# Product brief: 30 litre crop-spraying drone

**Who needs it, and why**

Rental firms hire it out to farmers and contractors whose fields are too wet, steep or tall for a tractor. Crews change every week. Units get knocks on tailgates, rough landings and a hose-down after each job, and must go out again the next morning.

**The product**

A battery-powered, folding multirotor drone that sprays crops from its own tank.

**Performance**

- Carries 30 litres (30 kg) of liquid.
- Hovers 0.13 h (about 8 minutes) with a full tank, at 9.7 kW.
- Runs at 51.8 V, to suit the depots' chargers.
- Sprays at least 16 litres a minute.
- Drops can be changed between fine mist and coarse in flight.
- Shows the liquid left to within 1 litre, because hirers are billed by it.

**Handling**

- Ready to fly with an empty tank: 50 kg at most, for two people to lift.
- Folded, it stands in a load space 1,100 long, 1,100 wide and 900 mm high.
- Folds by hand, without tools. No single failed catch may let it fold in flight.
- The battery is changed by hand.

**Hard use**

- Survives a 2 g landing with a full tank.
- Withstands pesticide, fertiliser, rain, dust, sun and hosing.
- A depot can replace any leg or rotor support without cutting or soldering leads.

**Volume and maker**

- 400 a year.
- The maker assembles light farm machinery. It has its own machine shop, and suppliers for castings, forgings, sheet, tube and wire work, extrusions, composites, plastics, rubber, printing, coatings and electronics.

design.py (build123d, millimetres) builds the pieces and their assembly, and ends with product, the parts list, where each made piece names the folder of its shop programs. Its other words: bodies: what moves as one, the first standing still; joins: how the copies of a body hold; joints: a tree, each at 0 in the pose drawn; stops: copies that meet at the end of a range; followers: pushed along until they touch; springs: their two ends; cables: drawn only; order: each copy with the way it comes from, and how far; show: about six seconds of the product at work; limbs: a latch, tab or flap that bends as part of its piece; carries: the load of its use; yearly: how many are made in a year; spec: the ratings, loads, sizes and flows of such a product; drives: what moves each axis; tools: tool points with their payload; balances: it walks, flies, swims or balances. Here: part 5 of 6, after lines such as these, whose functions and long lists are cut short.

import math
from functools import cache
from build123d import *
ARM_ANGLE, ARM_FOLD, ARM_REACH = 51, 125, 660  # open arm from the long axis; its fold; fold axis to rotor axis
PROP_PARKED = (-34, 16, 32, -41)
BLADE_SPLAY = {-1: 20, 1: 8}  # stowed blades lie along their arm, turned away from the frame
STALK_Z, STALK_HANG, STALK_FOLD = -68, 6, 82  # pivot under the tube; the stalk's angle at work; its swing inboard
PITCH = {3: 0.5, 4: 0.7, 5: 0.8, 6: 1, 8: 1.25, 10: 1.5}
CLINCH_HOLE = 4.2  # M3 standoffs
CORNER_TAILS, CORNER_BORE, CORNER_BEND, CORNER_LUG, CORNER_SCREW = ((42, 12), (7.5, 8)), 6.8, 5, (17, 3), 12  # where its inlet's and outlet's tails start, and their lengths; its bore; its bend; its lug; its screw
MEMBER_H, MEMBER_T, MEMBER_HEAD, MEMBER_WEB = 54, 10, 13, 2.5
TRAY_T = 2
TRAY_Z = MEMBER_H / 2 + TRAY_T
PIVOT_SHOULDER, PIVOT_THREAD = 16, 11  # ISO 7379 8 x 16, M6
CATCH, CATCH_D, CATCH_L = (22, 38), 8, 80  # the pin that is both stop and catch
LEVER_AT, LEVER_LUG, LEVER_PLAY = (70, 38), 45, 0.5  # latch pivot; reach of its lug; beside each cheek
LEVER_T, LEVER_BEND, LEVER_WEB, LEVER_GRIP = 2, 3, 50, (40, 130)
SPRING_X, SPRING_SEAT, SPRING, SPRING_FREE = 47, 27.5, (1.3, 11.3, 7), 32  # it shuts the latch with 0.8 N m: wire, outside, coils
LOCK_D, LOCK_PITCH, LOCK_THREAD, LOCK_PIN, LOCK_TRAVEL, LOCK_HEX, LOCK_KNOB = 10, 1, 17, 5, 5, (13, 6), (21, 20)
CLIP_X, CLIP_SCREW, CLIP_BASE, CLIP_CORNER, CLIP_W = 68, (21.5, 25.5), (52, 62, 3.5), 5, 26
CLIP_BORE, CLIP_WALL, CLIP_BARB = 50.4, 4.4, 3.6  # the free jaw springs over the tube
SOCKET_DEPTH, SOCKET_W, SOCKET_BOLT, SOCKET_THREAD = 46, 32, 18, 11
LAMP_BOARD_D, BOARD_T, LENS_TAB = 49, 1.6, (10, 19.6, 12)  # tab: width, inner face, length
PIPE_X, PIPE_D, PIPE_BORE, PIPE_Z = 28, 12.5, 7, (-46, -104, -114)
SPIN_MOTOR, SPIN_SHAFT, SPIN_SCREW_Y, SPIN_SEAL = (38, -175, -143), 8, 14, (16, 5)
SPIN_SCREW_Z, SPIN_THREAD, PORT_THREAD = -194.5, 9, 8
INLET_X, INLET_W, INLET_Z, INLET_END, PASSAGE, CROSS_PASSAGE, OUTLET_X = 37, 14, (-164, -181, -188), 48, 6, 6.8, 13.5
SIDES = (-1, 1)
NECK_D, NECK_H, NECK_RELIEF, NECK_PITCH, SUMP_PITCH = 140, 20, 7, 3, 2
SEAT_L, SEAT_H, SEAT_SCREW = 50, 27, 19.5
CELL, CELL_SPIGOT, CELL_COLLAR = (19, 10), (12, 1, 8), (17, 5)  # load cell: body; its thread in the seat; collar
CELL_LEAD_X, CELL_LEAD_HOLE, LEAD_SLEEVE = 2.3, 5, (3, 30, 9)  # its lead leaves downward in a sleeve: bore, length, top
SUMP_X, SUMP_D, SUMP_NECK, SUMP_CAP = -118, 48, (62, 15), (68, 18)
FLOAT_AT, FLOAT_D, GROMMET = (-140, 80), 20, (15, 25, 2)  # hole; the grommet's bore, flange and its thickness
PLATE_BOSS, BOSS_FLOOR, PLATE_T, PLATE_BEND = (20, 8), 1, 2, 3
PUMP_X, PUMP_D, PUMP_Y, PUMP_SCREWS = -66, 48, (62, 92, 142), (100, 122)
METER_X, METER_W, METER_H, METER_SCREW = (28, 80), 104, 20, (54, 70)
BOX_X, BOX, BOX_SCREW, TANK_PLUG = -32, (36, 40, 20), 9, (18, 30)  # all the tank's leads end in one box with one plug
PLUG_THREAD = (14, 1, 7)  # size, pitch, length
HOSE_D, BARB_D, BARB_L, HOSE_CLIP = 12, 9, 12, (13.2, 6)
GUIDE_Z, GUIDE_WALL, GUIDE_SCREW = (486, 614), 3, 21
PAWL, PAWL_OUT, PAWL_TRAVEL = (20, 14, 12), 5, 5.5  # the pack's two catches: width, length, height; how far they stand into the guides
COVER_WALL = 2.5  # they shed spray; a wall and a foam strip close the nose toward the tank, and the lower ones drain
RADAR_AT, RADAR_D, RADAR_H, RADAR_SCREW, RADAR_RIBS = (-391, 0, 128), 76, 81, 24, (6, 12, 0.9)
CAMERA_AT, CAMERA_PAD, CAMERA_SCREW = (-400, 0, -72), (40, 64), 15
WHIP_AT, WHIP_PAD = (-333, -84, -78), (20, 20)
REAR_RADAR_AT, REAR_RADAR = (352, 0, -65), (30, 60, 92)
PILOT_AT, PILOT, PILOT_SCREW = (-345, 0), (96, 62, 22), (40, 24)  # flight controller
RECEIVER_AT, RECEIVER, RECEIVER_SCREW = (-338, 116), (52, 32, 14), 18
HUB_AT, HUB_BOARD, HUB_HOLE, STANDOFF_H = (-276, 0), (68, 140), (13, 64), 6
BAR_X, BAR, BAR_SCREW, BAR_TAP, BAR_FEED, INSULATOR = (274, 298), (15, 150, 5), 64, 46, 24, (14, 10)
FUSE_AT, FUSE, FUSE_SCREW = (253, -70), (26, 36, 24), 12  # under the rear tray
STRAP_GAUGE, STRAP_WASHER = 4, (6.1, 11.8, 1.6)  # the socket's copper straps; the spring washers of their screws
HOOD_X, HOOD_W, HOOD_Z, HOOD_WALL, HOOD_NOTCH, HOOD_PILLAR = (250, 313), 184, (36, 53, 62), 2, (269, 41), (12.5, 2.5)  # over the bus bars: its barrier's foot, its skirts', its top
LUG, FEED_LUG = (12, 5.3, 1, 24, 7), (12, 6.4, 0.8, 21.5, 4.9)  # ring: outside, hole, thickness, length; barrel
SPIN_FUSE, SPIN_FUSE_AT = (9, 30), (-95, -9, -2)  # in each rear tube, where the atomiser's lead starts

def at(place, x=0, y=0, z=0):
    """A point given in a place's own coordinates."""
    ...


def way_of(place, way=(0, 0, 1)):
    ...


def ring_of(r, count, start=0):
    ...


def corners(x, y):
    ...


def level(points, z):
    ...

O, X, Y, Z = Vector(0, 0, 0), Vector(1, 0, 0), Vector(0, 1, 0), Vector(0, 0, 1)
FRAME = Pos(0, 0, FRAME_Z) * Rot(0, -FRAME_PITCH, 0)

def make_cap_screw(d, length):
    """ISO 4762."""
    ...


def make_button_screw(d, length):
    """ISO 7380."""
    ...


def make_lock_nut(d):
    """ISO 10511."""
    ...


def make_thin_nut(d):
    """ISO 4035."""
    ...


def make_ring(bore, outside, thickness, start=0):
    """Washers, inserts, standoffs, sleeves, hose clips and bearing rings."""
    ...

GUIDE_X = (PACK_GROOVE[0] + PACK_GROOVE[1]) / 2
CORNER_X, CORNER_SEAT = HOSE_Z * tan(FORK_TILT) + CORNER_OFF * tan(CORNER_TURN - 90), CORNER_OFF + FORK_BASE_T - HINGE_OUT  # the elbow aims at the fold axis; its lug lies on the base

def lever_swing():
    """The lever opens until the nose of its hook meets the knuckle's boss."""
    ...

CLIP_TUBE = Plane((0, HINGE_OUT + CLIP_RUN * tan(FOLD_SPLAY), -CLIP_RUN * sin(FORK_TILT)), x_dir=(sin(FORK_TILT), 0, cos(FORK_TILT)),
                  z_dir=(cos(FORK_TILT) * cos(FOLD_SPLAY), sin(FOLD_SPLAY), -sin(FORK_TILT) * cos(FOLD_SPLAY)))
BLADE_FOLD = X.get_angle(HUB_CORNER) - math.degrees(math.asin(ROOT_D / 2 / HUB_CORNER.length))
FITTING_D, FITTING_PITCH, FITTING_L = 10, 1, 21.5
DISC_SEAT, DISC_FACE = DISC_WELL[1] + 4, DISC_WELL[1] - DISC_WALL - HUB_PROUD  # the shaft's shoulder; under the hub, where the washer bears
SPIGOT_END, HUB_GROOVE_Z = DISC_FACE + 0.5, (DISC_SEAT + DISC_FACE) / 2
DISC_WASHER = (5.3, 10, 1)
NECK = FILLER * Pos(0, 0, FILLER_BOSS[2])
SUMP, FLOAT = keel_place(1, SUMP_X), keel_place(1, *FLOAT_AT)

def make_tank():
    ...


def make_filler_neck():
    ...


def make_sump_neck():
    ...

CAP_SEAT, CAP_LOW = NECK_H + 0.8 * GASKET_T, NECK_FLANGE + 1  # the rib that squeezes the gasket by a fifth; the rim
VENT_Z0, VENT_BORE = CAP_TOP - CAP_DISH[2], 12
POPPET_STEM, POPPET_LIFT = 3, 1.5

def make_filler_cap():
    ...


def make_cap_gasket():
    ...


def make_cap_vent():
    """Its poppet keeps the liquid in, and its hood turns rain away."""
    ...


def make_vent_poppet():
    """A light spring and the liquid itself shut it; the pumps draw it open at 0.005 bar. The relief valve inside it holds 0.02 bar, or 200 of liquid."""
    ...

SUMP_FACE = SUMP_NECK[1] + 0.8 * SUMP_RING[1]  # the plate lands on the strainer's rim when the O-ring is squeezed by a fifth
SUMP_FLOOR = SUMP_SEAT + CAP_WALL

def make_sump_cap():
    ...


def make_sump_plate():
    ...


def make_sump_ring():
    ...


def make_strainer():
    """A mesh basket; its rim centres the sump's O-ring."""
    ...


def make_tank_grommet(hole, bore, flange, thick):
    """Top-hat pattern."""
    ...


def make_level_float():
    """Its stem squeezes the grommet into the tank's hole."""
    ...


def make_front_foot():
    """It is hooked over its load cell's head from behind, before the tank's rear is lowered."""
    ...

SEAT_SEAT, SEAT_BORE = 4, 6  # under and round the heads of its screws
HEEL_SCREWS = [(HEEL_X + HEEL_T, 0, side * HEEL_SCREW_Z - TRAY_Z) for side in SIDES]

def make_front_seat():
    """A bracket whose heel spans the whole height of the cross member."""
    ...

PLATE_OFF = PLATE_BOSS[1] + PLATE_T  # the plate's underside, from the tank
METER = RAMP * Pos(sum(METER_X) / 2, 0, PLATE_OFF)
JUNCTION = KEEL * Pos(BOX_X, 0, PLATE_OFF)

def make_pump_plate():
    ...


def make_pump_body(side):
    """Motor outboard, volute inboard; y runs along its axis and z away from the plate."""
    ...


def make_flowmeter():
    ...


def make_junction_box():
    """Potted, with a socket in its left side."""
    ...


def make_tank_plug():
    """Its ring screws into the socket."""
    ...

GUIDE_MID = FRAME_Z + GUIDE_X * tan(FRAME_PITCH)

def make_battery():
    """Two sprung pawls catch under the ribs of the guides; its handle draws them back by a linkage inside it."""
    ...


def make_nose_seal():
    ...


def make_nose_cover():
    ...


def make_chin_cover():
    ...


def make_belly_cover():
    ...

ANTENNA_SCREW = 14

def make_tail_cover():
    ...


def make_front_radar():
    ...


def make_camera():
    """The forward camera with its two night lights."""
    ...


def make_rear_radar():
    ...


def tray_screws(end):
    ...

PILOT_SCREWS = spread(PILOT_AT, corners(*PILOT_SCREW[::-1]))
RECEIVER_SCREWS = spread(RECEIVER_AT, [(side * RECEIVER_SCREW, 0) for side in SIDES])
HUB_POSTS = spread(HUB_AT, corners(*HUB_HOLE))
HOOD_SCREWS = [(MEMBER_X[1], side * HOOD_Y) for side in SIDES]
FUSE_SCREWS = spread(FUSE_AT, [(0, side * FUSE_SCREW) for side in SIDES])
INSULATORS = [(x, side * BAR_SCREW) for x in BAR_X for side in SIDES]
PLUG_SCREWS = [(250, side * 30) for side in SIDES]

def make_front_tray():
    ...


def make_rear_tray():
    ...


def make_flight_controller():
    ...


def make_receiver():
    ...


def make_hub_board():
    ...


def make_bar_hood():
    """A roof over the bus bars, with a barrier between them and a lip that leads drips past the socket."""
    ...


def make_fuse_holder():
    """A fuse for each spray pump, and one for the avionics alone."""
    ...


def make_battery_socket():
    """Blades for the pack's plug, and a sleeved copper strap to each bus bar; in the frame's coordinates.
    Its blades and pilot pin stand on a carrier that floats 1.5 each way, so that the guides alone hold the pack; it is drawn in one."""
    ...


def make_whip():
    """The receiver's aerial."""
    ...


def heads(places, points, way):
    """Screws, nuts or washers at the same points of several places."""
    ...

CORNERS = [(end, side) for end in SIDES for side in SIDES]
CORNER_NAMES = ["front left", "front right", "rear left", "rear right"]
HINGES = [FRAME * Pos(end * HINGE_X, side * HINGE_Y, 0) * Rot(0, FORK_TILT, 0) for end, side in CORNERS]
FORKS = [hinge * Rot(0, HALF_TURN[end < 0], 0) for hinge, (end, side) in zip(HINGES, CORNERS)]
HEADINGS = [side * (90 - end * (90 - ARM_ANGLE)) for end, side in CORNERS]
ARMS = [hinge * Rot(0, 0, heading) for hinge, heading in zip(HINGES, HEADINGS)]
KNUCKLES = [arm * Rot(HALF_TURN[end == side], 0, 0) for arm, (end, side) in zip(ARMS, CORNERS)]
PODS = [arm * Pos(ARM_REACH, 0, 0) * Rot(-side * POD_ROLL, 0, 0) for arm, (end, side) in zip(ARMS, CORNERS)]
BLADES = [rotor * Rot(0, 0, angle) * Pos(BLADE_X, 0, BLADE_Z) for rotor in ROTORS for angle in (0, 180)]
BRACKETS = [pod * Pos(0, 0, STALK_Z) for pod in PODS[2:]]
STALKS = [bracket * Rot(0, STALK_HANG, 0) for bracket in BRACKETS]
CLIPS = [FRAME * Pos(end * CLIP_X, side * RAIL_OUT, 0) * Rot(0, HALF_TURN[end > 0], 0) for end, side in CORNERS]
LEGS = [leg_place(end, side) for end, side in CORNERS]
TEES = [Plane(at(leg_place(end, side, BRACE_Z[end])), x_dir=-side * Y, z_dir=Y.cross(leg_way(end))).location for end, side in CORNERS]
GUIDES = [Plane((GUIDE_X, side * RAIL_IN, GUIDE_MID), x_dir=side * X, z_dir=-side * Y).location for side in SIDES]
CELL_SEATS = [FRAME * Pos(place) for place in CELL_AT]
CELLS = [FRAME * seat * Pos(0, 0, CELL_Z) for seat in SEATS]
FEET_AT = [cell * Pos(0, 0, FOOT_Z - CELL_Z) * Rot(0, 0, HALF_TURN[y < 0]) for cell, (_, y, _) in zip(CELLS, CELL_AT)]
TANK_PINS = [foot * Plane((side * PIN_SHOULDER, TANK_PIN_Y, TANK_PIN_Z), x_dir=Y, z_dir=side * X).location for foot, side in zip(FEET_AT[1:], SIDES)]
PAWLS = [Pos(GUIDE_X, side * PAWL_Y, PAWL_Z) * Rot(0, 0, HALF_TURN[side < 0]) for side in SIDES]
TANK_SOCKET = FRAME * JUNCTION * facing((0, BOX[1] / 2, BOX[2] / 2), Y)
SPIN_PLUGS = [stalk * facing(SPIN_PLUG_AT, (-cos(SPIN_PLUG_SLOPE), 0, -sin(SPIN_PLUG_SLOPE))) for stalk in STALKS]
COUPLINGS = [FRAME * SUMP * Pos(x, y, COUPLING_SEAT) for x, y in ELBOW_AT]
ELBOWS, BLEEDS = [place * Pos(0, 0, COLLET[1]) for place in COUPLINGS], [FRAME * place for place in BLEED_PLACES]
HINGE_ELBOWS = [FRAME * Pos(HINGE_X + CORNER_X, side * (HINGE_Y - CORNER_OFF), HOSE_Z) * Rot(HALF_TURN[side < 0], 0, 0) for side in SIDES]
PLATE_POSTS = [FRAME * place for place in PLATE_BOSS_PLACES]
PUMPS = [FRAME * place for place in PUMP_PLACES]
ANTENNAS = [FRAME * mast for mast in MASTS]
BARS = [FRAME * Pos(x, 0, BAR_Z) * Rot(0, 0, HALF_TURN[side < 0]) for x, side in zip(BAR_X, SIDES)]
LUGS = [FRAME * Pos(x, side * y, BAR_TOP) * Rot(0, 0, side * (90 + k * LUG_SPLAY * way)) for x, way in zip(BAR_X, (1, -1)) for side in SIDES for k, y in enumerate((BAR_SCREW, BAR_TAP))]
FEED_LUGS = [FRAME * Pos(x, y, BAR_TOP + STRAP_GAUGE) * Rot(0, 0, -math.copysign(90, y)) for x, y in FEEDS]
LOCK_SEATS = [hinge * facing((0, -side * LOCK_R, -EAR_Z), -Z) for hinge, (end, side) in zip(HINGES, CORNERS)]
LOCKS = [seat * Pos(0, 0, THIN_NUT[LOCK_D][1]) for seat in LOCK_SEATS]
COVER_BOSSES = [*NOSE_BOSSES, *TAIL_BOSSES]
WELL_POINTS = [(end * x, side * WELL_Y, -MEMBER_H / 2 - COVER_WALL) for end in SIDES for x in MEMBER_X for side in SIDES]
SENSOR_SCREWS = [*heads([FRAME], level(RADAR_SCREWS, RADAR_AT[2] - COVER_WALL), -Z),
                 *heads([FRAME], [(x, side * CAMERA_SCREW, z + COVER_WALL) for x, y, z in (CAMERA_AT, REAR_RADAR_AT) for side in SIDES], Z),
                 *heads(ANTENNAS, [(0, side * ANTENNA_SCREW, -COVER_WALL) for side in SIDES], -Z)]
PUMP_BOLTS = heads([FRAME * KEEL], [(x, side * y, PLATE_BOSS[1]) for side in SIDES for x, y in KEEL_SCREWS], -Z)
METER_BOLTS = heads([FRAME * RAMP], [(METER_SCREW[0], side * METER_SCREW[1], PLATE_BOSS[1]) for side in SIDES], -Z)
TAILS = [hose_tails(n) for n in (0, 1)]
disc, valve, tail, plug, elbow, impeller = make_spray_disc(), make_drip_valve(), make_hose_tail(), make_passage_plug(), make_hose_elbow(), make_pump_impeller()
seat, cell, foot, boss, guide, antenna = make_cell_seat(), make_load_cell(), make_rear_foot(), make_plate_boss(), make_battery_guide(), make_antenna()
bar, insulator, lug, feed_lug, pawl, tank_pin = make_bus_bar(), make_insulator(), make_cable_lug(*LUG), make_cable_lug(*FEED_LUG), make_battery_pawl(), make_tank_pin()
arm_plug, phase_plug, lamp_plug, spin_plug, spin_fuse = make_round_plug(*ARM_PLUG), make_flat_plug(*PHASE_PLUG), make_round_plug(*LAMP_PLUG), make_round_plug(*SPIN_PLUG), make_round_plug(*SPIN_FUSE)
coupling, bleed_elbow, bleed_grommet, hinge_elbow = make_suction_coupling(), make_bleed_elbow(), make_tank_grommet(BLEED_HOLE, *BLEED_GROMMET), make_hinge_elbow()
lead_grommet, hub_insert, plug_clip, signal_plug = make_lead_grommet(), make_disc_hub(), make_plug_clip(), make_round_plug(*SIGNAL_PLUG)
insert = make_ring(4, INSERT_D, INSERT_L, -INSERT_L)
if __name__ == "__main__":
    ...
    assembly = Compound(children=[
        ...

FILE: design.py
        *[place * disc for place in STALKS],  # Spray disc
        *[place * hub_insert for place in STALKS],  # Disc hub
        *[place * make_ring(*DISC_WASHER) for place in heads(STALKS, [(0, 0, DISC_FACE)], -Z)],  # Disc washer
        *[place * make_lock_nut(5) for place in heads(STALKS, [(0, 0, DISC_FACE - DISC_WASHER[2])], -Z)],  # Disc nut
        *[place * Pos(PIPE_X, 0, PIPE_Z[0]) * valve for place in STALKS],  # Drip valve
        *[place * Pos(INLET_X, 0, INLET_Z[0]) * tail for place in STALKS],  # Hose tail
        *[place * plug for place in heads(STALKS, [(INLET_END, 0, INLET_Z[1])], X)],  # Passage plug
        *[place * spin_plug for place in SPIN_PLUGS],  # Atomiser plug
        *[place * spin_fuse for place in heads(PODS[2:], [SPIN_FUSE_AT], X)],  # Atomiser fuse

        FRAME * make_tank(),  # Tank-1
        FRAME * NECK * make_filler_neck(),  # Filler neck-1
        FRAME * NECK * Pos(0, 0, NECK_H) * make_cap_gasket(),  # Cap gasket-1
        FRAME * NECK * make_filler_cap(),  # Filler cap-1
        FRAME * NECK * Pos(0, 0, VENT_Z0) * make_cap_vent(),  # Cap vent-1
        FRAME * NECK * Pos(0, 0, VENT_Z0) * make_vent_poppet(),  # Vent poppet-1
        FRAME * SUMP * make_sump_neck(),  # Sump neck-1
        FRAME * SUMP * make_strainer(),  # Strainer-1
        FRAME * SUMP * Pos(0, 0, (SUMP_NECK[1] + SUMP_FACE) / 2) * make_sump_ring(),  # Sump O-ring-1
        FRAME * SUMP * make_sump_plate(),  # Sump plate-1
        FRAME * SUMP * make_sump_cap(),  # Sump cap-1
        *[place * coupling for place in COUPLINGS],  # Suction coupling
        *[place * elbow for place in ELBOWS],  # Hose elbow
        *[place * bleed_grommet for place in BLEEDS],  # Bleed grommet
        *[place * bleed_elbow for place in BLEEDS],  # Bleed elbow
        *[place * hinge_elbow for place in HINGE_ELBOWS],  # Hinge elbow
        *[place * make_button_screw(4, 10) for place in heads(HINGE_ELBOWS, [(CORNER_SCREW, CORNER_SEAT + CORNER_LUG[1], 0)], Y)],  # Elbow screw
        *[place * make_ring(HOSE_D, *HOSE_CLIP, 1.5) for place in TAILS[0] + TAILS[1]],  # Hose clip
        FRAME * FLOAT * make_tank_grommet(FLOAT_D, *GROMMET),  # Float grommet-1
        FRAME * FLOAT * make_level_float(),  # Level float-1
        FEET_AT[0] * make_front_foot(),  # Front foot-1
        *[place * foot for place in FEET_AT[1:]],  # Rear foot
        *[place * tank_pin for place in TANK_PINS],  # Tank pin
        *[place * cell for place in CELLS],  # Load cell
        *[place * seat for place in CELL_SEATS[1:]],  # Cell seat
        CELL_SEATS[0] * make_front_seat(),  # Front seat-1
        *[place * make_cap_screw(5, 16) for place in heads(CELL_SEATS[:1], HEEL_SCREWS, X)],  # Heel screw
        *[place * Pos(CELL_LEAD_X, 0, LEAD_SLEEVE[2]) * make_ring(LEAD_SLEEVE[0], CELL_LEAD_HOLE, LEAD_SLEEVE[1], -LEAD_SLEEVE[1]) for place in CELL_SEATS],  # Lead sleeve
        *[place * make_cap_screw(3, 10) for place in heads(CELL_SEATS[1:], [(side * SEAT_SCREW, 0, SEAT_SEAT) for side in SIDES], Z)],  # Seat screw

        *[place * boss for place in PLATE_POSTS],  # Plate boss
        *[place * Pos(0, 0, PLATE_BOSS[1]) * insert for place in PLATE_POSTS],  # Boss insert
        FRAME * make_pump_plate(),  # Pump plate-1
        *[place * Pos(0, 0, PLATE_OFF) * make_button_screw(4, 8) for place in PLATE_POSTS],  # Plate screw
        PUMPS[0] * make_pump_body(1),  # Left pump-1
        PUMPS[1] * make_pump_body(-1),  # Right pump-1
        PUMPS[0] * impeller,  # Left impeller-1
        PUMPS[1] * impeller,  # Right impeller-1
        FRAME * METER * make_flowmeter(),  # Flowmeter-1
        FRAME * JUNCTION * make_junction_box(),  # Junction box-1
        TANK_SOCKET * make_tank_plug(),  # Tank plug-1
        *[place * make_button_screw(4, 8) for place in PUMP_BOLTS + METER_BOLTS],  # Pump screw

        Location() * make_battery(),  # Battery-1
        *[place * pawl for place in PAWLS],  # Battery pawl
        *[place * guide for place in GUIDES],  # Battery guide
        *[place * make_button_screw(3, 8) for place in heads(GUIDES, [(0, side * GUIDE_SCREW, GUIDE_WALL) for side in SIDES], Z)],  # Guide screw
        FRAME * make_battery_socket(),  # Battery socket-1
        FRAME * Pos(0, 0, MEMBER_H / 2) * make_front_tray(),  # Front tray-1
        FRAME * Pos(0, 0, MEMBER_H / 2) * make_rear_tray(),  # Rear tray-1
        *[place * make_button_screw(4, 8) for place in heads([FRAME], level(tray_screws(-1) + tray_screws(1), TRAY_Z), Z)],  # Tray screw
        FRAME * Pos(0, 0, TRAY_Z) * make_nose_seal(),  # Nose seal-1
        FRAME * Pos(*PILOT_AT, TRAY_Z) * make_flight_controller(),  # Flight controller-1
        FRAME * Pos(*RECEIVER_AT, TRAY_Z) * make_receiver(),  # Receiver-1
        *[place * make_button_screw(4, 8) for place in heads([FRAME], level(PILOT_SCREWS + RECEIVER_SCREWS + PLUG_SCREWS, MEMBER_H / 2), -Z)],  # Unit screw
        *[place * make_ring(3, CLINCH_HOLE, TRAY_T + STANDOFF_H) for place in heads([FRAME], level(HUB_POSTS, MEMBER_H / 2), Z)],  # Standoff
        FRAME * Pos(*HUB_AT, TRAY_Z + STANDOFF_H) * make_hub_board(),  # Hub board-1
        *[place * make_button_screw(3, 6) for place in heads([FRAME], level(HUB_POSTS, TRAY_Z + STANDOFF_H + BOARD_T), Z)],  # Board screw
        FRAME * Pos(*FUSE_AT, MEMBER_H / 2) * make_fuse_holder(),  # Fuse holder-1
        *[place * make_button_screw(4, 8) for place in heads([FRAME], level(FUSE_SCREWS, TRAY_Z), Z)],  # Fuse screw
        *[place * insulator for place in heads([FRAME], level(INSULATORS, TRAY_Z), Z)],  # Insulator
        *[place * make_lock_nut(5) for place in heads([FRAME], level(INSULATORS, MEMBER_H / 2), -Z)],  # Insulator nut
        *[place * bar for place in BARS],  # Bus bar
        *[place * lug for place in LUGS],  # Cable lug
        *[place * feed_lug for place in FEED_LUGS],  # Feed lug
        *[place * Pos(0, 0, LUG[2]) * make_cap_screw(5, 12) for place in LUGS[::2]],  # Bar screw
        *[place * Pos(0, 0, LUG[2]) * make_cap_screw(5, 8) for place in LUGS[1::2]],  # Lug screw
        *[place * Pos(0, 0, FEED_LUG[2]) * make_ring(*STRAP_WASHER) for place in FEED_LUGS],  # Feed washer
        *[place * Pos(0, 0, FEED_LUG[2] + STRAP_WASHER[2]) * make_cap_screw(6, 12) for place in FEED_LUGS],  # Feed screw
        FRAME * make_bar_hood(),  # Bar hood-1
        *[place * make_button_screw(4, 10) for place in heads([FRAME], level(HOOD_SCREWS, TRAY_Z + HOOD_PILLAR[1]), Z)],  # Hood screw

        FRAME * make_nose_cover(),  # Nose cover-1
        FRAME * make_chin_cover(),  # Chin cover-1
        FRAME * make_tail_cover(),  # Tail cover-1
        FRAME * make_belly_cover(),  # Belly cover-1
        *[place * insert for place in heads([FRAME], level(COVER_BOSSES, TRAY_Z), -Z)],  # Cover insert
        *[place * make_button_screw(4, 8) for place in heads([FRAME], level(COVER_BOSSES, MEMBER_H / 2), -Z)],  # Cover screw
        *[place * make_button_screw(4, 10) for place in heads([FRAME], WELL_POINTS, -Z)],  # Well screw
        FRAME * Pos(RADAR_AT) * make_front_radar(),  # Front radar-1
        FRAME * Pos(CAMERA_AT) * make_camera(),  # Camera-1
        FRAME * Pos(REAR_RADAR_AT) * make_rear_radar(),  # Rear radar-1
        *[place * antenna for place in ANTENNAS],  # Antenna
        *[place * make_button_screw(4, 8) for place in SENSOR_SCREWS],  # Sensor screw
        FRAME * Pos(WHIP_AT) * make_whip(),  # Whip aerial-1
        FRAME * Pos(WHIP_AT) * Pos(0, 0, COVER_WALL) * make_thin_nut(6),  # Aerial nut-1
    ])


# ================================================================ product
def made(folder, material, finish):
    return {"folder": folder, "material": material, "finish": finish}


def bought(name, finish, material, grams, *threads):
    return {"bought": name, "finish": finish, "material": material, "grams": grams, **({"threads": list(threads)} if threads else {})}


def xyz(point):
    return [round(v, 4) for v in Vector(point)]


def thread(d, start, way, length, male=False, pitch=None):
    return {"male": male, "d": d, "pitch": pitch or PITCH[d], "from": xyz(start), "to": xyz(Vector(start) + way * length)}


def tappings(points, way, d=4, depth=8):
    return [thread(d, point, way, depth) for point in points]


def copies(name, count=1, start=0):
    return [f"{name}-{start + k + 1}" for k in range(count)]


def of(k, *names):
    """The copies that belong to the k-th corner or side; a name may come as (name, how many each has)."""
    counted = [name if isinstance(name, tuple) else (name, 1) for name in names]
    return [copy for name, each in counted for copy in copies(name, each, k * each)]


def one(k, name):
    return f"{name}-{k + 1}"


def handed(k, name):
    return one(k // 2, f"{('Left', 'Right')[k % 2]} {name}")


ALLOY, HARD_ALLOY, SHEET_ALLOY, NYLON, HOT_NYLON = "aluminium 6061-T6", "aluminium 7075-T6", "aluminium 5052-H32", "PA6-GF30", "PPA-GF30"
ANODISED, POWDER, BLACK, GREY, WHITE = "#1b1c1f anodised", "#1b1c1f paint", "#1b1c1f plastic", "#8d909c plastic", "#e6e6de plastic"
ACROSS = [(0, side * CAMERA_SCREW, 0) for side in SIDES]
PUMP_THREADS = tappings([(0, y, -PUMP_D / 2) for y in PUMP_SCREWS], Z)
PUMP_NAME, SPIN_NAME = "impeller pump 11 L/min with 6 mm push-in bleed port, brushless motor and driver 52 V 120 W", "sealed atomiser motor with driver 52 V 250 W 15000 rpm"
TUBE_NAME, LOCK_NAME = "carbon fibre tube 50 x 2 x 672, slotted, drilled for a {} arm", "index plunger M10x1, hardened pin 5 with a yield of 700 MPa or more, travel 5, no rest position"
VENT_NAME = "valved tank breather 52 with hood, push-in, FKM, opens inward at 0.005 bar and outward at 0.02 bar"
PACK_NAME = "lithium battery 14S 51.8 V 30 Ah with latch, protection board (650 A for 30 s) and thermistor"
# Screws are stainless A2-70, black or bright. Those without a lock nut have a nylon patch on the thread, which their names can't say
# Nor can the bearings' name say that they are ordered with seals on both sides: 6002-2RS
FASTENERS = {
    "ISO4762 M3x6": ["Stop screw"], "ISO4762 M3x10": ["Housing screw", "Seat screw"], "ISO4762 M3x20": ["Sink screw"], "ISO4762 M3x25": ["Atomiser screw"], "ISO4762 M4x12": ["Motor screw", "Hub screw"],
    "ISO4762 M4x16": ["Tee screw"], "ISO4762 M4x20": ["Socket screw", "Clamp screw"], "ISO4762 M5x8": ["Lug screw"], "ISO4762 M5x12": ["Socket bolt", "Bar screw"],
    "ISO4762 M5x40": ["Knuckle screw"], "ISO4762 M5x50": ["Stalk bolt"], "ISO4762 M5x10": ["Blade screw"], "ISO4762 M5x16": ["Lever screw", "Heel screw"], "ISO4762 M6x12": ["Shaft screw", "Feed screw"], "ISO4762 M6x40": ["Fork screw"],
    "ISO7380 M3x6": ["Board screw"], "ISO7380 M3x8": ["Clip screw", "Side screw", "Strap screw", "Lamp screw", "Guide screw"], "ISO7380 M4x10": ["Bracket screw", "Well screw", "Spring screw", "Hood screw", "Elbow screw"],
    "ISO7380 M4x8": ["Plate screw", "Pump screw", "Tray screw", "Unit screw", "Fuse screw", "Cover screw", "Sensor screw"], "ISO2338 4x10": ["Fork dowel", "Motor dowel"],
    "ISO4026 M8x6": ["Passage plug"], "ISO2338 8x80": ["Catch pin"], "ISO10511 M4": ["Tee nut", "Spring nut"], "ISO4035 M6": ["Aerial nut"], "ISO4035 M10x1": ["Lock nut"],
    "ISO7040 M5": ["Stalk nut", "Disc nut", "Insulator nut"], "ISO7089 M5": ["Disc washer"], "ORING 52x3": ["Sump O-ring"],
    "INSERT M3x3": ["Lens insert"], "INSERT M4x6": ["Boss insert", "Cover insert"], "STANDOFF M3x8": ["Standoff"],
    "BEARING 6002": ["Bearing outer ring", "Bearing inner ring"],
}
BRIGHT = ("Clip screw", "Side screw", "Sink screw", "Lamp screw", "Guide screw", "Blade screw", "Socket screw", "Housing screw", "Stalk bolt", "Lever screw")
WETTED = {"Passage plug": "stainless steel 316", "Disc nut": "stainless steel 316", "Disc washer": "stainless steel 316", "Sump O-ring": "rubber FKM"}
PIECES = {
    "Side rail": made("side_rail", "aluminium 6063-T6", ANODISED),
    "Cross member": made("cross_member", "aluminium 6063-T6", ANODISED),
    "Left fork": made("left_fork", ALLOY, ANODISED),
    "Right fork": made("right_fork", ALLOY, ANODISED),
    "Knuckle": made("knuckle", ALLOY, ANODISED),
    "Latch lever": made("latch_lever", "steel C45", "blackened steel"),
    "Lever eccentric": made("lever_eccentric", "stainless steel 303", "steel"),
    "Latch spring": made("latch_spring", "stainless steel 304", "steel"),
    "Left clip": made("left_clip", NYLON, BLACK),
    "Right clip": made("right_clip", NYLON, BLACK),
    "Front socket": made("front_socket", ALLOY, ANODISED),
    "Rear socket": made("rear_socket", ALLOY, ANODISED),
    "Left skid": made("left_skid", ALLOY, POWDER),
    "Right skid": made("right_skid", ALLOY, POWDER),
    "Skid brace": made("skid_brace", ALLOY, ANODISED),
    "Tee half": made("tee_half", NYLON, BLACK),
    "Pod clamp": made("pod_clamp", "aluminium 6063-T6", ANODISED),
    "Motor base": made("motor_base", ALLOY, ANODISED),
    "Rotor yoke": made("rotor_yoke", "mild steel S235", "blackened steel"),
    "Rotor cap": made("rotor_cap", ALLOY, ANODISED),
    "Rotor shaft": made("rotor_shaft", "alloy steel 42CrMo4", "zinc steel"),
    "Bearing spacer": made("bearing_spacer", ALLOY, "aluminium"),
    "Propeller hub": made("prop_hub", HARD_ALLOY, ANODISED),
    "Blade pin": made("blade_pin", "alloy steel 42CrMo4", "zinc steel"),
    "Hub plate": made("hub_plate", HARD_ALLOY, ANODISED),
    "Clockwise blade": made("cw_blade", HOT_NYLON, "#3c3d45 plastic"),
    "Anticlockwise blade": made("ccw_blade", HOT_NYLON, "#3c3d45 plastic"),
    "Clockwise spar": made("cw_spar", ALLOY, "aluminium"),
    "Anticlockwise spar": made("ccw_spar", ALLOY, "aluminium"),
    "Blade bush": made("blade_bush", "phosphor bronze", "bronze"),
    "Controller tray": made("esc_tray", ALLOY, ANODISED),
    "Heat sink": made("esc_heat_sink", ALLOY, ANODISED),
    "Controller strap": made("esc_strap", SHEET_ALLOY, ANODISED),
    "Lamp lens": made("lamp_lens", "PC", "clear"),
    "Lamp board": made("lamp_board", "FR4", "white plastic"),
    "Stalk bracket": made("stalk_bracket", NYLON, BLACK),
    "Stalk": made("stalk", NYLON, BLACK),
    "Atomiser housing": made("atomiser_housing", ALLOY, ANODISED),
    "Spray disc": made("spray_disc", "acetal (POM)", "#33373f plastic"),
    "Disc hub": made("disc_hub", "stainless steel 316", "steel"),
    "Hinge elbow": made("hinge_elbow", "PA12", BLACK),
    "Lead grommet": made("lead_grommet", "rubber EPDM", "black rubber"),
    "Tank": made("tank", "HDPE", WHITE),
    "Filler neck": {**made("filler_neck", "HDPE", WHITE), "threads": [thread(NECK_D, (0, 0, NECK_RELIEF), Z, NECK_H - NECK_RELIEF, True, NECK_PITCH)]},
    "Filler cap": {**made("filler_cap", "PP", BLACK), "threads": [thread(NECK_D, (0, 0, CAP_LOW), Z, NECK_H - CAP_LOW, False, NECK_PITCH)]},
    "Cap gasket": made("cap_gasket", "rubber FKM", "black rubber"),
    "Sump neck": {**made("sump_neck", "HDPE", WHITE), "threads": [thread(SUMP_NECK[0], (0, 0, NECK_RELIEF), Z, SUMP_NECK[1] - NECK_RELIEF, True, SUMP_PITCH)]},
    "Sump cap": {**made("sump_cap", "PP", BLACK), "threads": [thread(SUMP_NECK[0], (0, 0, SUMP_FLOOR - SUMP_CAP[1]), Z, SUMP_NECK[1] + SUMP_CAP[1] - SUMP_FLOOR, False, SUMP_PITCH)]},
    "Sump plate": made("sump_plate", "PP", BLACK),
    "Front foot": made("front_foot", "HDPE", WHITE),
    "Rear foot": made("rear_foot", "HDPE", WHITE),
    "Plate boss": made("plate_boss", "HDPE", WHITE),
    "Cell seat": made("cell_seat", ALLOY, ANODISED),
    "Front seat": made("front_seat", ALLOY, ANODISED),
    "Pump plate": made("pump_plate", SHEET_ALLOY, ANODISED),
    "Battery guide": made("battery_guide", NYLON, BLACK),
    "Front tray": made("front_tray", ALLOY, ANODISED),
    "Rear tray": made("rear_tray", ALLOY, ANODISED),
    "Hub board": made("hub_board", "FR4", "green plastic"),
    "Bus bar": made("bus_bar", "copper", "tin"),
    "Bar hood": made("bar_hood", "PC-ABS V0", BLACK),
    "Nose cover": made("nose_cover", "ASA", GREY),
    "Chin cover": made("chin_cover", "ASA", GREY),
    "Tail cover": made("tail_cover", "ASA", GREY),
    "Belly cover": made("belly_cover", "ASA", GREY),
    "Arm tube": bought(TUBE_NAME.format("front"), "#2b2c31 plastic", "carbon fibre", 310),
    "Rear arm tube": bought(TUBE_NAME.format("rear"), "#2b2c31 plastic", "carbon fibre", 310),
    "Knuckle rivet": {**bought("stainless blind rivet 4.8 x 12, dome, grip 6 to 8", "steel", "stainless steel 304", 2.6), "set": True},  # the rivets are set wet, in sealant
    "Clamp rivet": {**bought("stainless blind rivet 4 x 10, dome, grip 4.5 to 6.5", "blackened steel", "stainless steel 304", 1.5), "set": True},
    "Lock body": bought(LOCK_NAME, "zinc steel", "zinc steel", 10, thread(LOCK_D, (0, 0, -1), -Z, LOCK_THREAD - 1, True, LOCK_PITCH)),
    "Lock plunger": bought(LOCK_NAME, "black", "steel pin, blackened, with a pa6 knob", 10),
    "Blade washer": bought("nylon shim washer 10.5 x 30 x 1", BLACK, "pa66", 0.7),
    "Blade wave washer": bought("wave spring washer DIN 137 B 10.5 x 21 x 1, free height 2.1", "steel", "stainless spring steel 301", 2),
    "Stator": bought("frameless outrunner motor 111 x 18, 85 rpm/V, 52 V 150 A", "copper", "electrical steel M270-35A", 640),
    "Magnet ring": bought("frameless outrunner motor 111 x 18, 85 rpm/V, 52 V 150 A", "nickel", "magnet", 115),
    "Speed controller": bought("speed controller board, potted, 14S 150 A, CAN", "green plastic", "FR4", 90),
    "Atomiser motor": bought(SPIN_NAME, "black paint", "steel", 140, *tappings([(0, side * SPIN_SCREW_Y, SPIN_MOTOR[1]) for side in SIDES], Z, 3, 7)),
    "Atomiser rotor": bought(SPIN_NAME, "steel", "stainless steel 304", 25, thread(5, (0, 0, SPIGOT_END), -Z, SPIN_THREAD, True)),
    "Shaft seal": bought("rotary shaft seal 8 x 16 x 5, FKM", "black rubber", "rubber FKM", 1),
    "Drip valve": bought("anti-drip check valve, opens at 0.3 bar, M10 x 1 x 20 with O-ring, tail 9", "nickel", "brass", 30, thread(FITTING_D, O, -Z, FITTING_L - 1.5, True, FITTING_PITCH)),
    "Hose tail": bought("hose tail M10 x 1 with O-ring, tail 9", "nickel", "brass", 7, thread(FITTING_D, O, -Z, 6, True, FITTING_PITCH)),
    "Hose elbow": bought("plug-in stem elbow 10, tail 9", BLACK, "acetal (POM)", 4),
    "Suction coupling": bought("barbed push-in cartridge for a 10 mm stem, 14 x 14, with release collet and FKM O-rings", WHITE, "acetal (POM)", 2),
    "Bleed elbow": bought("push-in elbow for 6 mm tube, tank stem 8.6 x 30 with a 1.2 jet", BLACK, "acetal (POM)", 5),
    "Bleed grommet": {**bought("top-hat tank grommet for a 12 mm hole, bore 8, FKM", "black rubber", "rubber FKM", 1.3), "flexible": True},
    "Hose clip": bought("crimped hose clip for 12 mm hose, 6 wide", "steel", "stainless steel 304", 1.2),
    "Cap vent": bought(VENT_NAME, "#34363c plastic", "rubber FKM", 16),
    "Vent poppet": bought(VENT_NAME, WHITE, "PP", 1),
    "Strainer": bought("strainer basket 46 x 53, 50 mesh", "white plastic", "PP", 12),
    "Float grommet": {**bought("top-hat tank grommet for a 20 mm hole, bore 15, FKM", "black rubber", "rubber FKM", 3), "flexible": True},
    "Level float": bought("float switch, push-in 16", "white plastic", "PP", 12),
    "Port bush": bought("snap bushing 25 mm, bore 22.5, panel 2", BLACK, "pa66", 0.9),
    "Lead sleeve": bought("silicone cable sleeve 5 x 3, 30 long", "black rubber", "silicone", 0.5),
    "Load cell": bought("push and pull load cell 19 with mushroom head, M12 x 1, 50 kg", "steel", "stainless steel 304", 40, thread(CELL_SPIGOT[0], O, -Z, CELL_SPIGOT[2], True, CELL_SPIGOT[1])),
    "Tank pin": bought("detent pin 5 x 25 with knob, stainless", "steel", "stainless steel 304", 8),
    "Junction box": bought("potted junction box with 12-pole socket, IP67, 80 V 15 A", BLACK, "pa66", 35, *tappings([(0, side * BOX_SCREW, 0) for side in SIDES], Z),
                           thread(PLUG_THREAD[0], (0, BOX[1] / 2, BOX[2] / 2), -Y, PLUG_THREAD[2] + 1, False, PLUG_THREAD[1])),
    "Tank plug": bought("12-pole screw-locked plug, IP67, 80 V 15 A", BLACK, "pa66", 14, thread(PLUG_THREAD[0], O, -Z, PLUG_THREAD[2], True, PLUG_THREAD[1])),
    "Arm plug": bought("locking in-line connector pair, one pole 150 A, keyed by pole, IP67", BLACK, "pa66", 14),
    "Plug clip": {**bought("push-mount cable clip 10 for a 5 mm hole, panel 2.5", BLACK, "pa66", 0.5), "flexible": True},
    "Signal plug": bought("screw-locked in-line connector pair, four signal pins, IP67", BLACK, "pa66", 3),
    "Phase plug": bought("locking in-line connector pair, three poles 150 A, sealed, IP67", BLACK, "pa66", 18),
    "Lamp plug": bought("in-line connector pair, two poles 2 A, sealed", BLACK, "pa66", 1.5),
    "Atomiser plug": bought("screw-locked in-line connector pair, four poles 10 A, IP67", BLACK, "pa66", 7),
    "Atomiser fuse": bought("sealed in-line fuse holder with fuse 125 V DC 7.5 A", BLACK, "pa66", 4),
    "Nose seal": bought("self-adhesive closed-cell foam strip 5 x 4.5, CR", "black rubber", "foam", 1.2),
    "Left pump": bought(PUMP_NAME + ", left", BLACK, "PP-GF30", 330, *PUMP_THREADS),
    "Left impeller": bought(PUMP_NAME + ", left", BLACK, "PP-GF30", 50),
    "Right pump": bought(PUMP_NAME + ", right", BLACK, "PP-GF30", 330, *PUMP_THREADS),
    "Right impeller": bought(PUMP_NAME + ", right", BLACK, "PP-GF30", 50),
    "Flowmeter": bought("electromagnetic flowmeter, two channels, 12 V", BLACK, "PP-GF30", 260, *tappings([(0, side * METER_SCREW[1], 0) for side in SIDES], Z)),
    "Battery": bought(PACK_NAME, GREY, "ABS", 11090),
    "Battery pawl": bought(PACK_NAME, BLACK, "PA6-GF30", 5),
    "Battery socket": bought("floating battery socket, 8 blades and pilot pin, 400 A, 650 A for 30 s, with sleeved straps", BLACK, "PA6-GF30", 300, *tappings(level(PLUG_SCREWS, TRAY_Z), Z)),
    "Insulator": bought("bus bar insulator M5 x 10", "red plastic", "bakelite", 6, thread(5, O, -Z, 9, True), thread(5, (0, 0, INSULATOR[1]), -Z, 8)),
    "Fuse holder": bought("sealed fuse block with common return and three fuses 80 V DC, 10 A, 10 A and 5 A", BLACK, "pa66", 28, *tappings([(0, side * FUSE_SCREW, 0) for side in SIDES], -Z)),
    "Cable lug": bought("crimp ring terminal M5, 10 mm2", "tin", "copper", 3),
    "Feed lug": bought("insulated crimp ring terminal M6, 1.5 to 2.5 mm2", "tin", "copper", 1.2),
    "Feed washer": bought("spring lock washer M6, DIN 127 B, 6.1 x 11.8 x 1.6", "steel", "stainless spring steel 301", 0.9),
    "Flight controller": bought("flight controller with gyroscopes and compass 12 V 5 W", "#2a2c30 paint", "aluminium", 190, *tappings(level(corners(*PILOT_SCREW[::-1]), 0), Z)),
    "Receiver": bought("radio and satellite receiver 12 V 3 W", "#2a2c30 paint", "aluminium", 45, *tappings([(side * RECEIVER_SCREW, 0, 0) for side in SIDES], Z)),
    "Front radar": bought("all-round radar 24 GHz 12 V 6 W", "#9aa0b0 plastic", "ASA", 290, *tappings(level(ring_of(RADAR_SCREW, 3), 0), Z)),
    "Rear radar": bought("terrain radar 24 GHz 12 V 3 W", BLACK, "ASA", 110, *tappings(ACROSS, -Z)),
    "Camera": bought("camera with two night lights 12 V 10 W", BLACK, "aluminium", 130, *tappings(ACROSS, -Z)),
    "Antenna": bought("satellite helix antenna 44 x 48", "#9a9aa8 plastic", "ASA", 35, *tappings([(0, side * ANTENNA_SCREW, 0) for side in SIDES], Z)),
    "Whip aerial": bought("whip aerial 2.4 GHz, M6 stud", "black rubber", "TPE", 6, thread(6, O, Z, 7, True)),
    "Hinge bush": bought("flanged composite bush 8 x 10 x 7.5, flange 15", "tin-plated steel", "mild steel strip with sintered bronze and PTFE lining", 2.33),
    "Pivot screw": bought("shoulder screw 8 x 16, M6, ISO 7379, 12.9, zinc flake", "zinc steel", "alloy steel 12.9", 13.5, thread(6, (0, 0, -2.6), -Z, PIVOT_THREAD - 2.6, True)),
    "Stalk washer": bought("plastic washer M5, 5.3 x 15 x 1.2, wide, nylon", "white nylon", "pa66", 0.21),
    "Shaft washer": bought("large washer M6, ISO 7093", "steel", "stainless steel 304", 3),
    **{name: {"bought": size, **({"finish": "steel"} if name in BRIGHT else {}), **({"material": WETTED[name]} if name in WETTED else {})} for size, names in FASTENERS.items() for name in names},
}

BLADE_COPIES = [*copies("Clockwise blade", 2), *copies("Anticlockwise blade", 4), *copies("Clockwise blade", 2, 2)]
SPAR_COPIES = [copy.replace("blade", "spar") for copy in BLADE_COPIES]
TUBES = [*copies("Arm tube", 2), *copies("Rear arm tube", 2)]
BODIES, JOINTS, STOPS, DRIVES, JOINS, LIMBS, FOLLOWERS, SPRINGS = {"frame": ["Side rail-1"]}, [], [], [], [], [], [], []


def hinge(name, on, parts, place, way=Z, **more):
    BODIES[name] = parts
    JOINTS.append({"name": name, "type": "hinge", "on": on, "moves": name, "at": xyz(at(place)), "axis": xyz(way_of(place, way)), **more})


def slide(name, on, parts, place, way, travel, **more):
    hinge(name, on, parts, place, way, type="slide", range=[0, travel], **more)


def stop(joint, angle, *between):
    STOPS.append({"joint": joint, "at": angle, "between": list(between)})


def join(how, firsts, seconds):
    """Pairs two lists of copies; the shorter one is shared out."""
    JOINS.extend([a, seconds[k * len(seconds) // len(firsts)], how] for k, a in enumerate(firsts))


LATCH_OPEN, BLADE_STOWED = round(lever_swing(), 2), round(BLADE_FOLD, 2)


def before_folding(k):
    """The plunger is drawn and the latch opened, both blades and the stalk lie along the tube; the rear arm goes first."""
    corner, (end, side) = CORNER_NAMES[k], CORNERS[k]
    pose = {f"{corner} lock": LOCK_TRAVEL, f"{corner} latch": LATCH_OPEN, f"{corner} rotor": (end * side * (90 + PROP_PARKED[k] - HEADINGS[k]) - BLADE_SPLAY[end]) % 360, f"{corner} blade 1": -90, f"{corner} blade 2": 90}
    return {**pose, f"{corner.split()[1]} stalk": STALK_FOLD} if end > 0 else {**before_folding(k + 2), f"{CORNER_NAMES[k + 2]} arm": ARM_FOLD, **pose}


for k, (corner, (end, side)) in enumerate(zip(CORNER_NAMES, CORNERS)):
    arm, latch, rotor = f"{corner} arm", f"{corner} latch", f"{corner} rotor"
    parts = of(k, "Knuckle", ("Pivot screw", 2), "Knuckle screw", ("Lever eccentric", 2), ("Lever screw", 2), ("Stop screw", 2), "Latch spring", ("Knuckle rivet", 2), "Lead grommet", "Lamp plug",
               "Pod clamp", ("Clamp screw", 3), ("Clamp rivet", 2), "Motor base", ("Motor dowel", 2), ("Motor screw", 4), "Stator", "Phase plug",
               ("Bearing outer ring", 2), "Controller tray", "Heat sink", "Speed controller", "Controller strap", ("Sink screw", 4), ("Side screw", 4), ("Strap screw", 4), "Lamp lens", "Lamp board", ("Lens insert", 2), ("Lamp screw", 2))
    if end > 0:
        parts += of(k - 2, "Stalk bracket", ("Bracket screw", 4), "Stalk bolt", "Stalk nut", "Atomiser fuse")
    hinge(arm, "frame", [*parts, TUBES[k]], KNUCKLES[k], -Z, range=[0, ARM_FOLD], after=before_folding(k), holds_by=[one(k, "Latch lever"), one(k, "Catch pin")])
    stop(arm, 0, one(k, "Knuckle"), one(k, "Catch pin"))
    stop(arm, ARM_FOLD, TUBES[k], handed(k, "clip"))
    root, along = [Vector(v.X, side * v.Y, v.Z) for v in (at(CLIP_TUBE.location, -8, CLIP_BORE / 2), CLIP_TUBE.z_dir)]
    LIMBS.append({"name": f"{corner} jaw", "of": handed(k, "clip"), "box": [[-2 * CLIP_W, min(0, side * 90), -120], [2 * CLIP_W, max(0, side * 90), round(root.Z)]],
                  "at": xyz(at(CLIPS[k], *root)), "axis": xyz(way_of(CLIPS[k], -side * along)), "range": [0, 5.6]})
    FOLLOWERS.append({"joint": f"{corner} jaw", "between": [f"{corner} jaw", TUBES[k]], "toward": -1})
    slide(f"{corner} lock", "frame", of(k, "Lock plunger"), LOCKS[k], Z, LOCK_TRAVEL, holds_by=of(k, "Lock body", "Lock plunger"))
    hinge(latch, arm, of(k, "Latch lever", "Spring screw", "Spring nut"), KNUCKLES[k] * Pos(*LEVER_AT), range=[0, LATCH_OPEN])
    SPRINGS.append({"copy": one(k, "Latch spring"), "from": [arm, xyz(at(KNUCKLES[k], SPRING_X, SPRING_SEAT))], "to": [latch, xyz(at(KNUCKLES[k], SPRING_X, LEVER_WEB))]})
    stop(latch, 0, one(k, "Latch lever"), one(k, "Catch pin"))
    stop(latch, LATCH_OPEN, one(k, "Latch lever"), one(k, "Knuckle"))
    hinge(rotor, arm, of(k, "Rotor cap", "Magnet ring", "Rotor yoke", "Rotor shaft", ("Bearing inner ring", 2), "Bearing spacer", "Shaft washer", "Shaft screw", "Propeller hub", ("Hub screw", 4), ("Blade washer", 4),
                         ("Blade pin", 2), ("Blade wave washer", 2), "Hub plate", ("Blade screw", 2)), PODS[k], -end * side * Z)
    DRIVES.append({"joint": rotor, "by": of(k, "Stator", "Magnet ring"), "rated": 8.5, "peak": 17, "speed": 20000, "brake": False})
    for n in (2 * k, 2 * k + 1):
        blade = f"{corner} blade {n % 2 + 1}"
        hinge(blade, rotor, [BLADE_COPIES[n], SPAR_COPIES[n], one(n, "Blade bush")], BLADES[n], range=[-BLADE_STOWED, BLADE_STOWED], holds_by=[one(2 * n + 1, "Blade washer"), BLADE_COPIES[n]])
        for way in SIDES:
            stop(blade, way * BLADE_STOWED, BLADE_COPIES[n], one(k, "Propeller hub"))
for k, hand in enumerate(("left", "right")):
    stalk_joint, disc_joint, pump_joint = f"{hand} stalk", f"{hand} disc", f"{hand} pump"
    hinge(stalk_joint, f"rear {hand} arm", of(k, "Stalk", ("Stalk washer", 2), "Atomiser housing", ("Housing screw", 4), "Atomiser motor", ("Atomiser screw", 2), "Shaft seal", "Drip valve", "Hose tail", "Passage plug")
          + of(k, "Atomiser plug") + of(k, ("Hose clip", len(TAILS[k])))[-3:],
          BRACKETS[k], Y, range=[0, STALK_FOLD], holds_by=[one(2 * k, "Stalk washer"), one(k, "Stalk bracket")])
    for angle in (0, STALK_FOLD):
        stop(stalk_joint, angle, *of(k, "Stalk", "Stalk bracket"))
    hinge(disc_joint, stalk_joint, of(k, "Atomiser rotor", "Spray disc", "Disc hub", "Disc washer", "Disc nut"), STALKS[k])
    DRIVES.append({"joint": disc_joint, "by": of(k, "Atomiser motor", "Atomiser rotor"), "rated": 0.15, "peak": 0.2, "speed": 90000, "brake": False})
    hinge(pump_joint, "frame", [handed(k, "impeller")], PUMPS[k], Y)
    DRIVES.append({"joint": pump_joint, "by": [handed(k, "pump"), handed(k, "impeller")], "rated": 0.12, "peak": 0.3, "speed": 54000, "brake": False})
BODIES["battery"], BODIES["filler cap"] = ["Battery-1"], ["Filler cap-1", "Cap vent-1", "Cap gasket-1"]
JOINTS += [
    {"name": "battery", "type": "slide", "on": "frame", "moves": "battery", "at": [GUIDE_X, 0, GUIDE_MID], "axis": [0, 0, 1], "range": [0, 300], "comes_out": True,
     "after": {f"{hand} pawl": PAWL_TRAVEL for hand in ("left", "right")}, "holds_by": ["Battery pawl-1", "Battery guide-1"]},
    {"name": "filler cap", "type": "screw", "on": "frame", "moves": "filler cap", "at": xyz(at(FRAME * NECK)), "axis": xyz(way_of(FRAME * NECK)), "pitch": NECK_PITCH, "range": [0, 1800], "comes_out": True},
]
stop("battery", 0, "Battery-1", "Battery guide-1")
slide("vent", "filler cap", ["Vent poppet-1"], FRAME * NECK * Pos(0, 0, VENT_Z0), -Z, POPPET_LIFT, holds_by=["Cap vent-1", "Vent poppet-1"])
for k, hand in enumerate(("left", "right")):
    slide(f"{hand} pawl", "battery", of(k, "Battery pawl"), PAWLS[k], -Y, PAWL_TRAVEL, holds_by=["Battery-1", one(k, "Battery pawl")])

ALL_FORKS, ALL_SOCKETS = [handed(k, "fork") for k in range(4)], [*copies("Front socket", 2), *copies("Rear socket", 2)]
ALL_LEGS, FEET = ["Left skid-1", "Right skid-1"] * 2, ["Front foot-1", *copies("Rear foot", 2)]
join("press", copies("Hinge bush", 8), ALL_FORKS)
join("press", copies("Catch pin", 4), ALL_FORKS)  # and bonded with retaining compound
join("clamp", ALL_SOCKETS, ALL_LEGS)
join("clamp", copies("Tee half", 8), ALL_LEGS)
for clamping in ("Knuckle", "Pod clamp", "Controller strap"):
    join("clamp", copies(clamping, 4), TUBES)
join("press", copies("Fork dowel", 8), ALL_FORKS)

for rivet in ("Knuckle rivet", "Clamp rivet"):
    join("stake", copies(rivet, 8), TUBES)
join("press", copies("Motor dowel", 8), copies("Motor base", 4))
join("press", copies("Blade pin", 8), copies("Propeller hub", 4))
join("press", copies("Blade bush", 8), SPAR_COPIES)
join("overmould", BLADE_COPIES, SPAR_COPIES)
join("overmould", BLADE_COPIES, copies("Blade bush", 8))
join("overmould", copies("Spray disc", 2), copies("Disc hub", 2))
join("glue", copies("Stator", 4), copies("Motor base", 4))
join("press", copies("Bearing outer ring", 8), copies("Motor base", 4))  # and bonded, for the base grows when it is hot
join("glue", copies("Magnet ring", 4), copies("Rotor yoke", 4))
join("press", copies("Rotor yoke", 4), copies("Rotor cap", 4))  # and bonded with retaining compound, which carries the torque
join("press", copies("Rotor shaft", 4), copies("Rotor cap", 4))
join("glue", copies("Speed controller", 4), copies("Heat sink", 4))
join("press", copies("Shaft seal", 2), copies("Atomiser housing", 2))
join("weld", ["Filler neck-1", "Sump neck-1", *FEET, *copies("Plate boss", 4)], ["Tank-1"])  # spin-welded
join("snap", ["Float grommet-1", *copies("Bleed grommet", 2)], ["Tank-1"])
join("press", ["Level float-1", *copies("Bleed elbow", 2)], ["Float grommet-1", *copies("Bleed grommet", 2)])
join("press", copies("Suction coupling", 2), ["Sump plate-1"])
join("snap", copies("Suction coupling", 2), copies("Hose elbow", 2))
join("snap", copies("Lead grommet", 4), TUBES)
join("snap", copies("Plug clip", 4), copies("Cross member", 2)[::-1])
join("clamp", copies("Plug clip", 4), copies("Arm plug", 4))
join("snap", copies("Port bush", 8), copies("Side rail", 2))
join("press", ["Cap vent-1"], ["Filler cap-1"])  # its rubber stem has a bead that springs out under the cap
join("press", ["Cap gasket-1"], ["Filler cap-1"])
join("rests", FEET, copies("Load cell", 3))
join("snap", copies("Tank pin", 2), FEET[1:])
join("glue", ["Nose seal-1"], ["Front tray-1"])
join("press", copies("Standoff", 4), ["Front tray-1"])
join("glue", copies("Lead sleeve", 3), ["Front seat-1", *copies("Cell seat", 2)])
# The inserts are knurled and melted in
join("press", copies("Boss insert", 4), copies("Plate boss", 4))
join("press", copies("Cover insert", 8), ["Nose cover-1", "Tail cover-1"])
join("press", copies("Lens insert", 8), copies("Lamp lens", 4))


def put(parts, place, way, travel):
    return {"put": [parts] if isinstance(parts, str) else parts, "from": xyz(way_of(place, way)), "travel": travel}


def put_along(part, place, *moves, **more):
    return {"put": [part], "path": [xyz(way_of(place, move)) for move in moves], **more}


def built(name, first, steps, place, way, travel):
    """A group that is built aside, and the step that puts it in."""
    return [{"group": name, "steps": [{"put": [first]}, *steps]}, put("@" + name, place, way, travel)]


def fork_steps(k):
    side, place = CORNERS[k][1], HINGES[k]
    steps = [*[put_along(one(2 * k + n, "Hinge bush"), place, -10 * way * Z, 50 * side * Y) for n, way in enumerate(SIDES)], put(one(k, "Catch pin"), place, Z, CATCH_L + 5),
             put(of(k, ("Fork dowel", 2)), FRAME, -side * Y, 15)]
    elbow = [put(one(k - 2, "Hinge elbow"), FRAME, side * Y, 80), put(one(k - 2, "Elbow screw"), FRAME, side * Y, 80), *clip_steps(k - 2, 4, 5)] if k > 1 else []
    return [*built(f"{CORNER_NAMES[k]} fork", handed(k, "fork"), steps, FRAME, side * Y, 40), put(of(k, ("Fork screw", 4)), FRAME, side * Y, 110), *elbow,
            put(handed(k, "clip"), FRAME, side * Y, 30), put(of(k, ("Clip screw", 4)), FRAME, side * Y, 20)]


def skid_steps(n):
    steps = [step for k in (n, n + 2) for step in (put(ALL_SOCKETS[k], LEGS[k], Z, SOCKET_DEPTH + 10), put(of(k, ("Socket screw", 2)), LEGS[k], -CORNERS[k][0] * Y, 30))]
    return [*built(f"skid {n + 1}", ALL_LEGS[n], steps, FRAME, -Z, 40), put(of(n, ("Socket bolt", 2)) + of(n + 2, ("Socket bolt", 2)), FRAME, Z, 85)]


def brace_steps(n):
    pair, place = (2 * n, 2 * n + 1), TEES[2 * n]
    return [put([one(2 * k, "Tee half") for k in pair], place, Z, 40), put(one(n, "Skid brace"), place, -Z, 40), put([one(2 * k + 1, "Tee half") for k in pair], place, -Z, 40),
            put(of(n, ("Tee screw", 4)), place, Z, 30), put(of(n, ("Tee nut", 4)), place, -Z, 20)]


def motor_steps(k):
    pod = PODS[k]
    bell = [put(one(k, "Rotor shaft"), pod, Z, 60), put(one(k, "Rotor yoke"), pod, -Z, 20), put(one(k, "Magnet ring"), pod, -Z, 35)]
    lower, upper = [put(of(2 * k + n, "Bearing outer ring", "Bearing inner ring"), pod, way * Z, 30) for n, way in enumerate(SIDES)]
    steps = [lower, put(one(k, "Bearing spacer"), pod, Z, 35), upper, put(one(k, "Stator"), pod, Z, 35),
             *built(f"{CORNER_NAMES[k]} bell", one(k, "Rotor cap"), bell, pod, Z, 50), put(one(k, "Shaft washer"), pod, -Z, 20), put(one(k, "Shaft screw"), pod, -Z, 30),
             put(of(k, ("Motor dowel", 2)), pod, -Z, 15)]
    return [*built(f"{CORNER_NAMES[k]} motor", one(k, "Motor base"), steps, pod, Z, 45), put(of(k, ("Motor screw", 4)), pod, -Z, 75)]


def clip_steps(n, *tails):
    """Each clip comes with its hose, which is pushed over the tail."""
    return [put(one(len(TAILS[n]) * n + k, "Hose clip"), TAILS[n][k], Z, BARB_L) for k in tails]


def atomiser_steps(n):
    place, mount = STALKS[n], BRACKETS[n]
    steps = [put(one(n, "Passage plug"), place, X, 15), put(one(n, "Hose tail"), place, Z, 15), *clip_steps(n, 8),
             put(of(n, "Atomiser motor", "Atomiser rotor"), place, Z, 80), put(of(n, ("Atomiser screw", 2)), place, -Z, 35),
             put(one(n, "Shaft seal"), place, -Z, 30), *built(f"disc {n + 1}", one(n, "Disc hub"), [put(one(n, "Spray disc"), place, -Z, 25)], place, -Z, 25),
             put(one(n, "Disc washer"), place, -Z, 15), put(one(n, "Disc nut"), place, -Z, 15), put(one(n, "Stalk"), place, Z, 25),
             put(of(n, ("Housing screw", 4)), place, Z, 45), put(one(n, "Drip valve"), place, Z, 25), *[put(one(2 * n + m, "Stalk washer"), place, side * Y, 10) for m, side in enumerate(SIDES)]]
    return [put(one(n, "Stalk bracket"), mount, -Z, 20), put(of(n, ("Bracket screw", 4)), mount, -Z, 55), *built(f"atomiser {n + 1}", one(n, "Atomiser housing"), steps, mount, -Z, 60),
            put(one(n, "Stalk bolt"), mount, -Y, 55), put(one(n, "Stalk nut"), mount, Y, 20), *clip_steps(n, 6, 7), put(one(n, "Atomiser plug"), place, -Y, 30)]
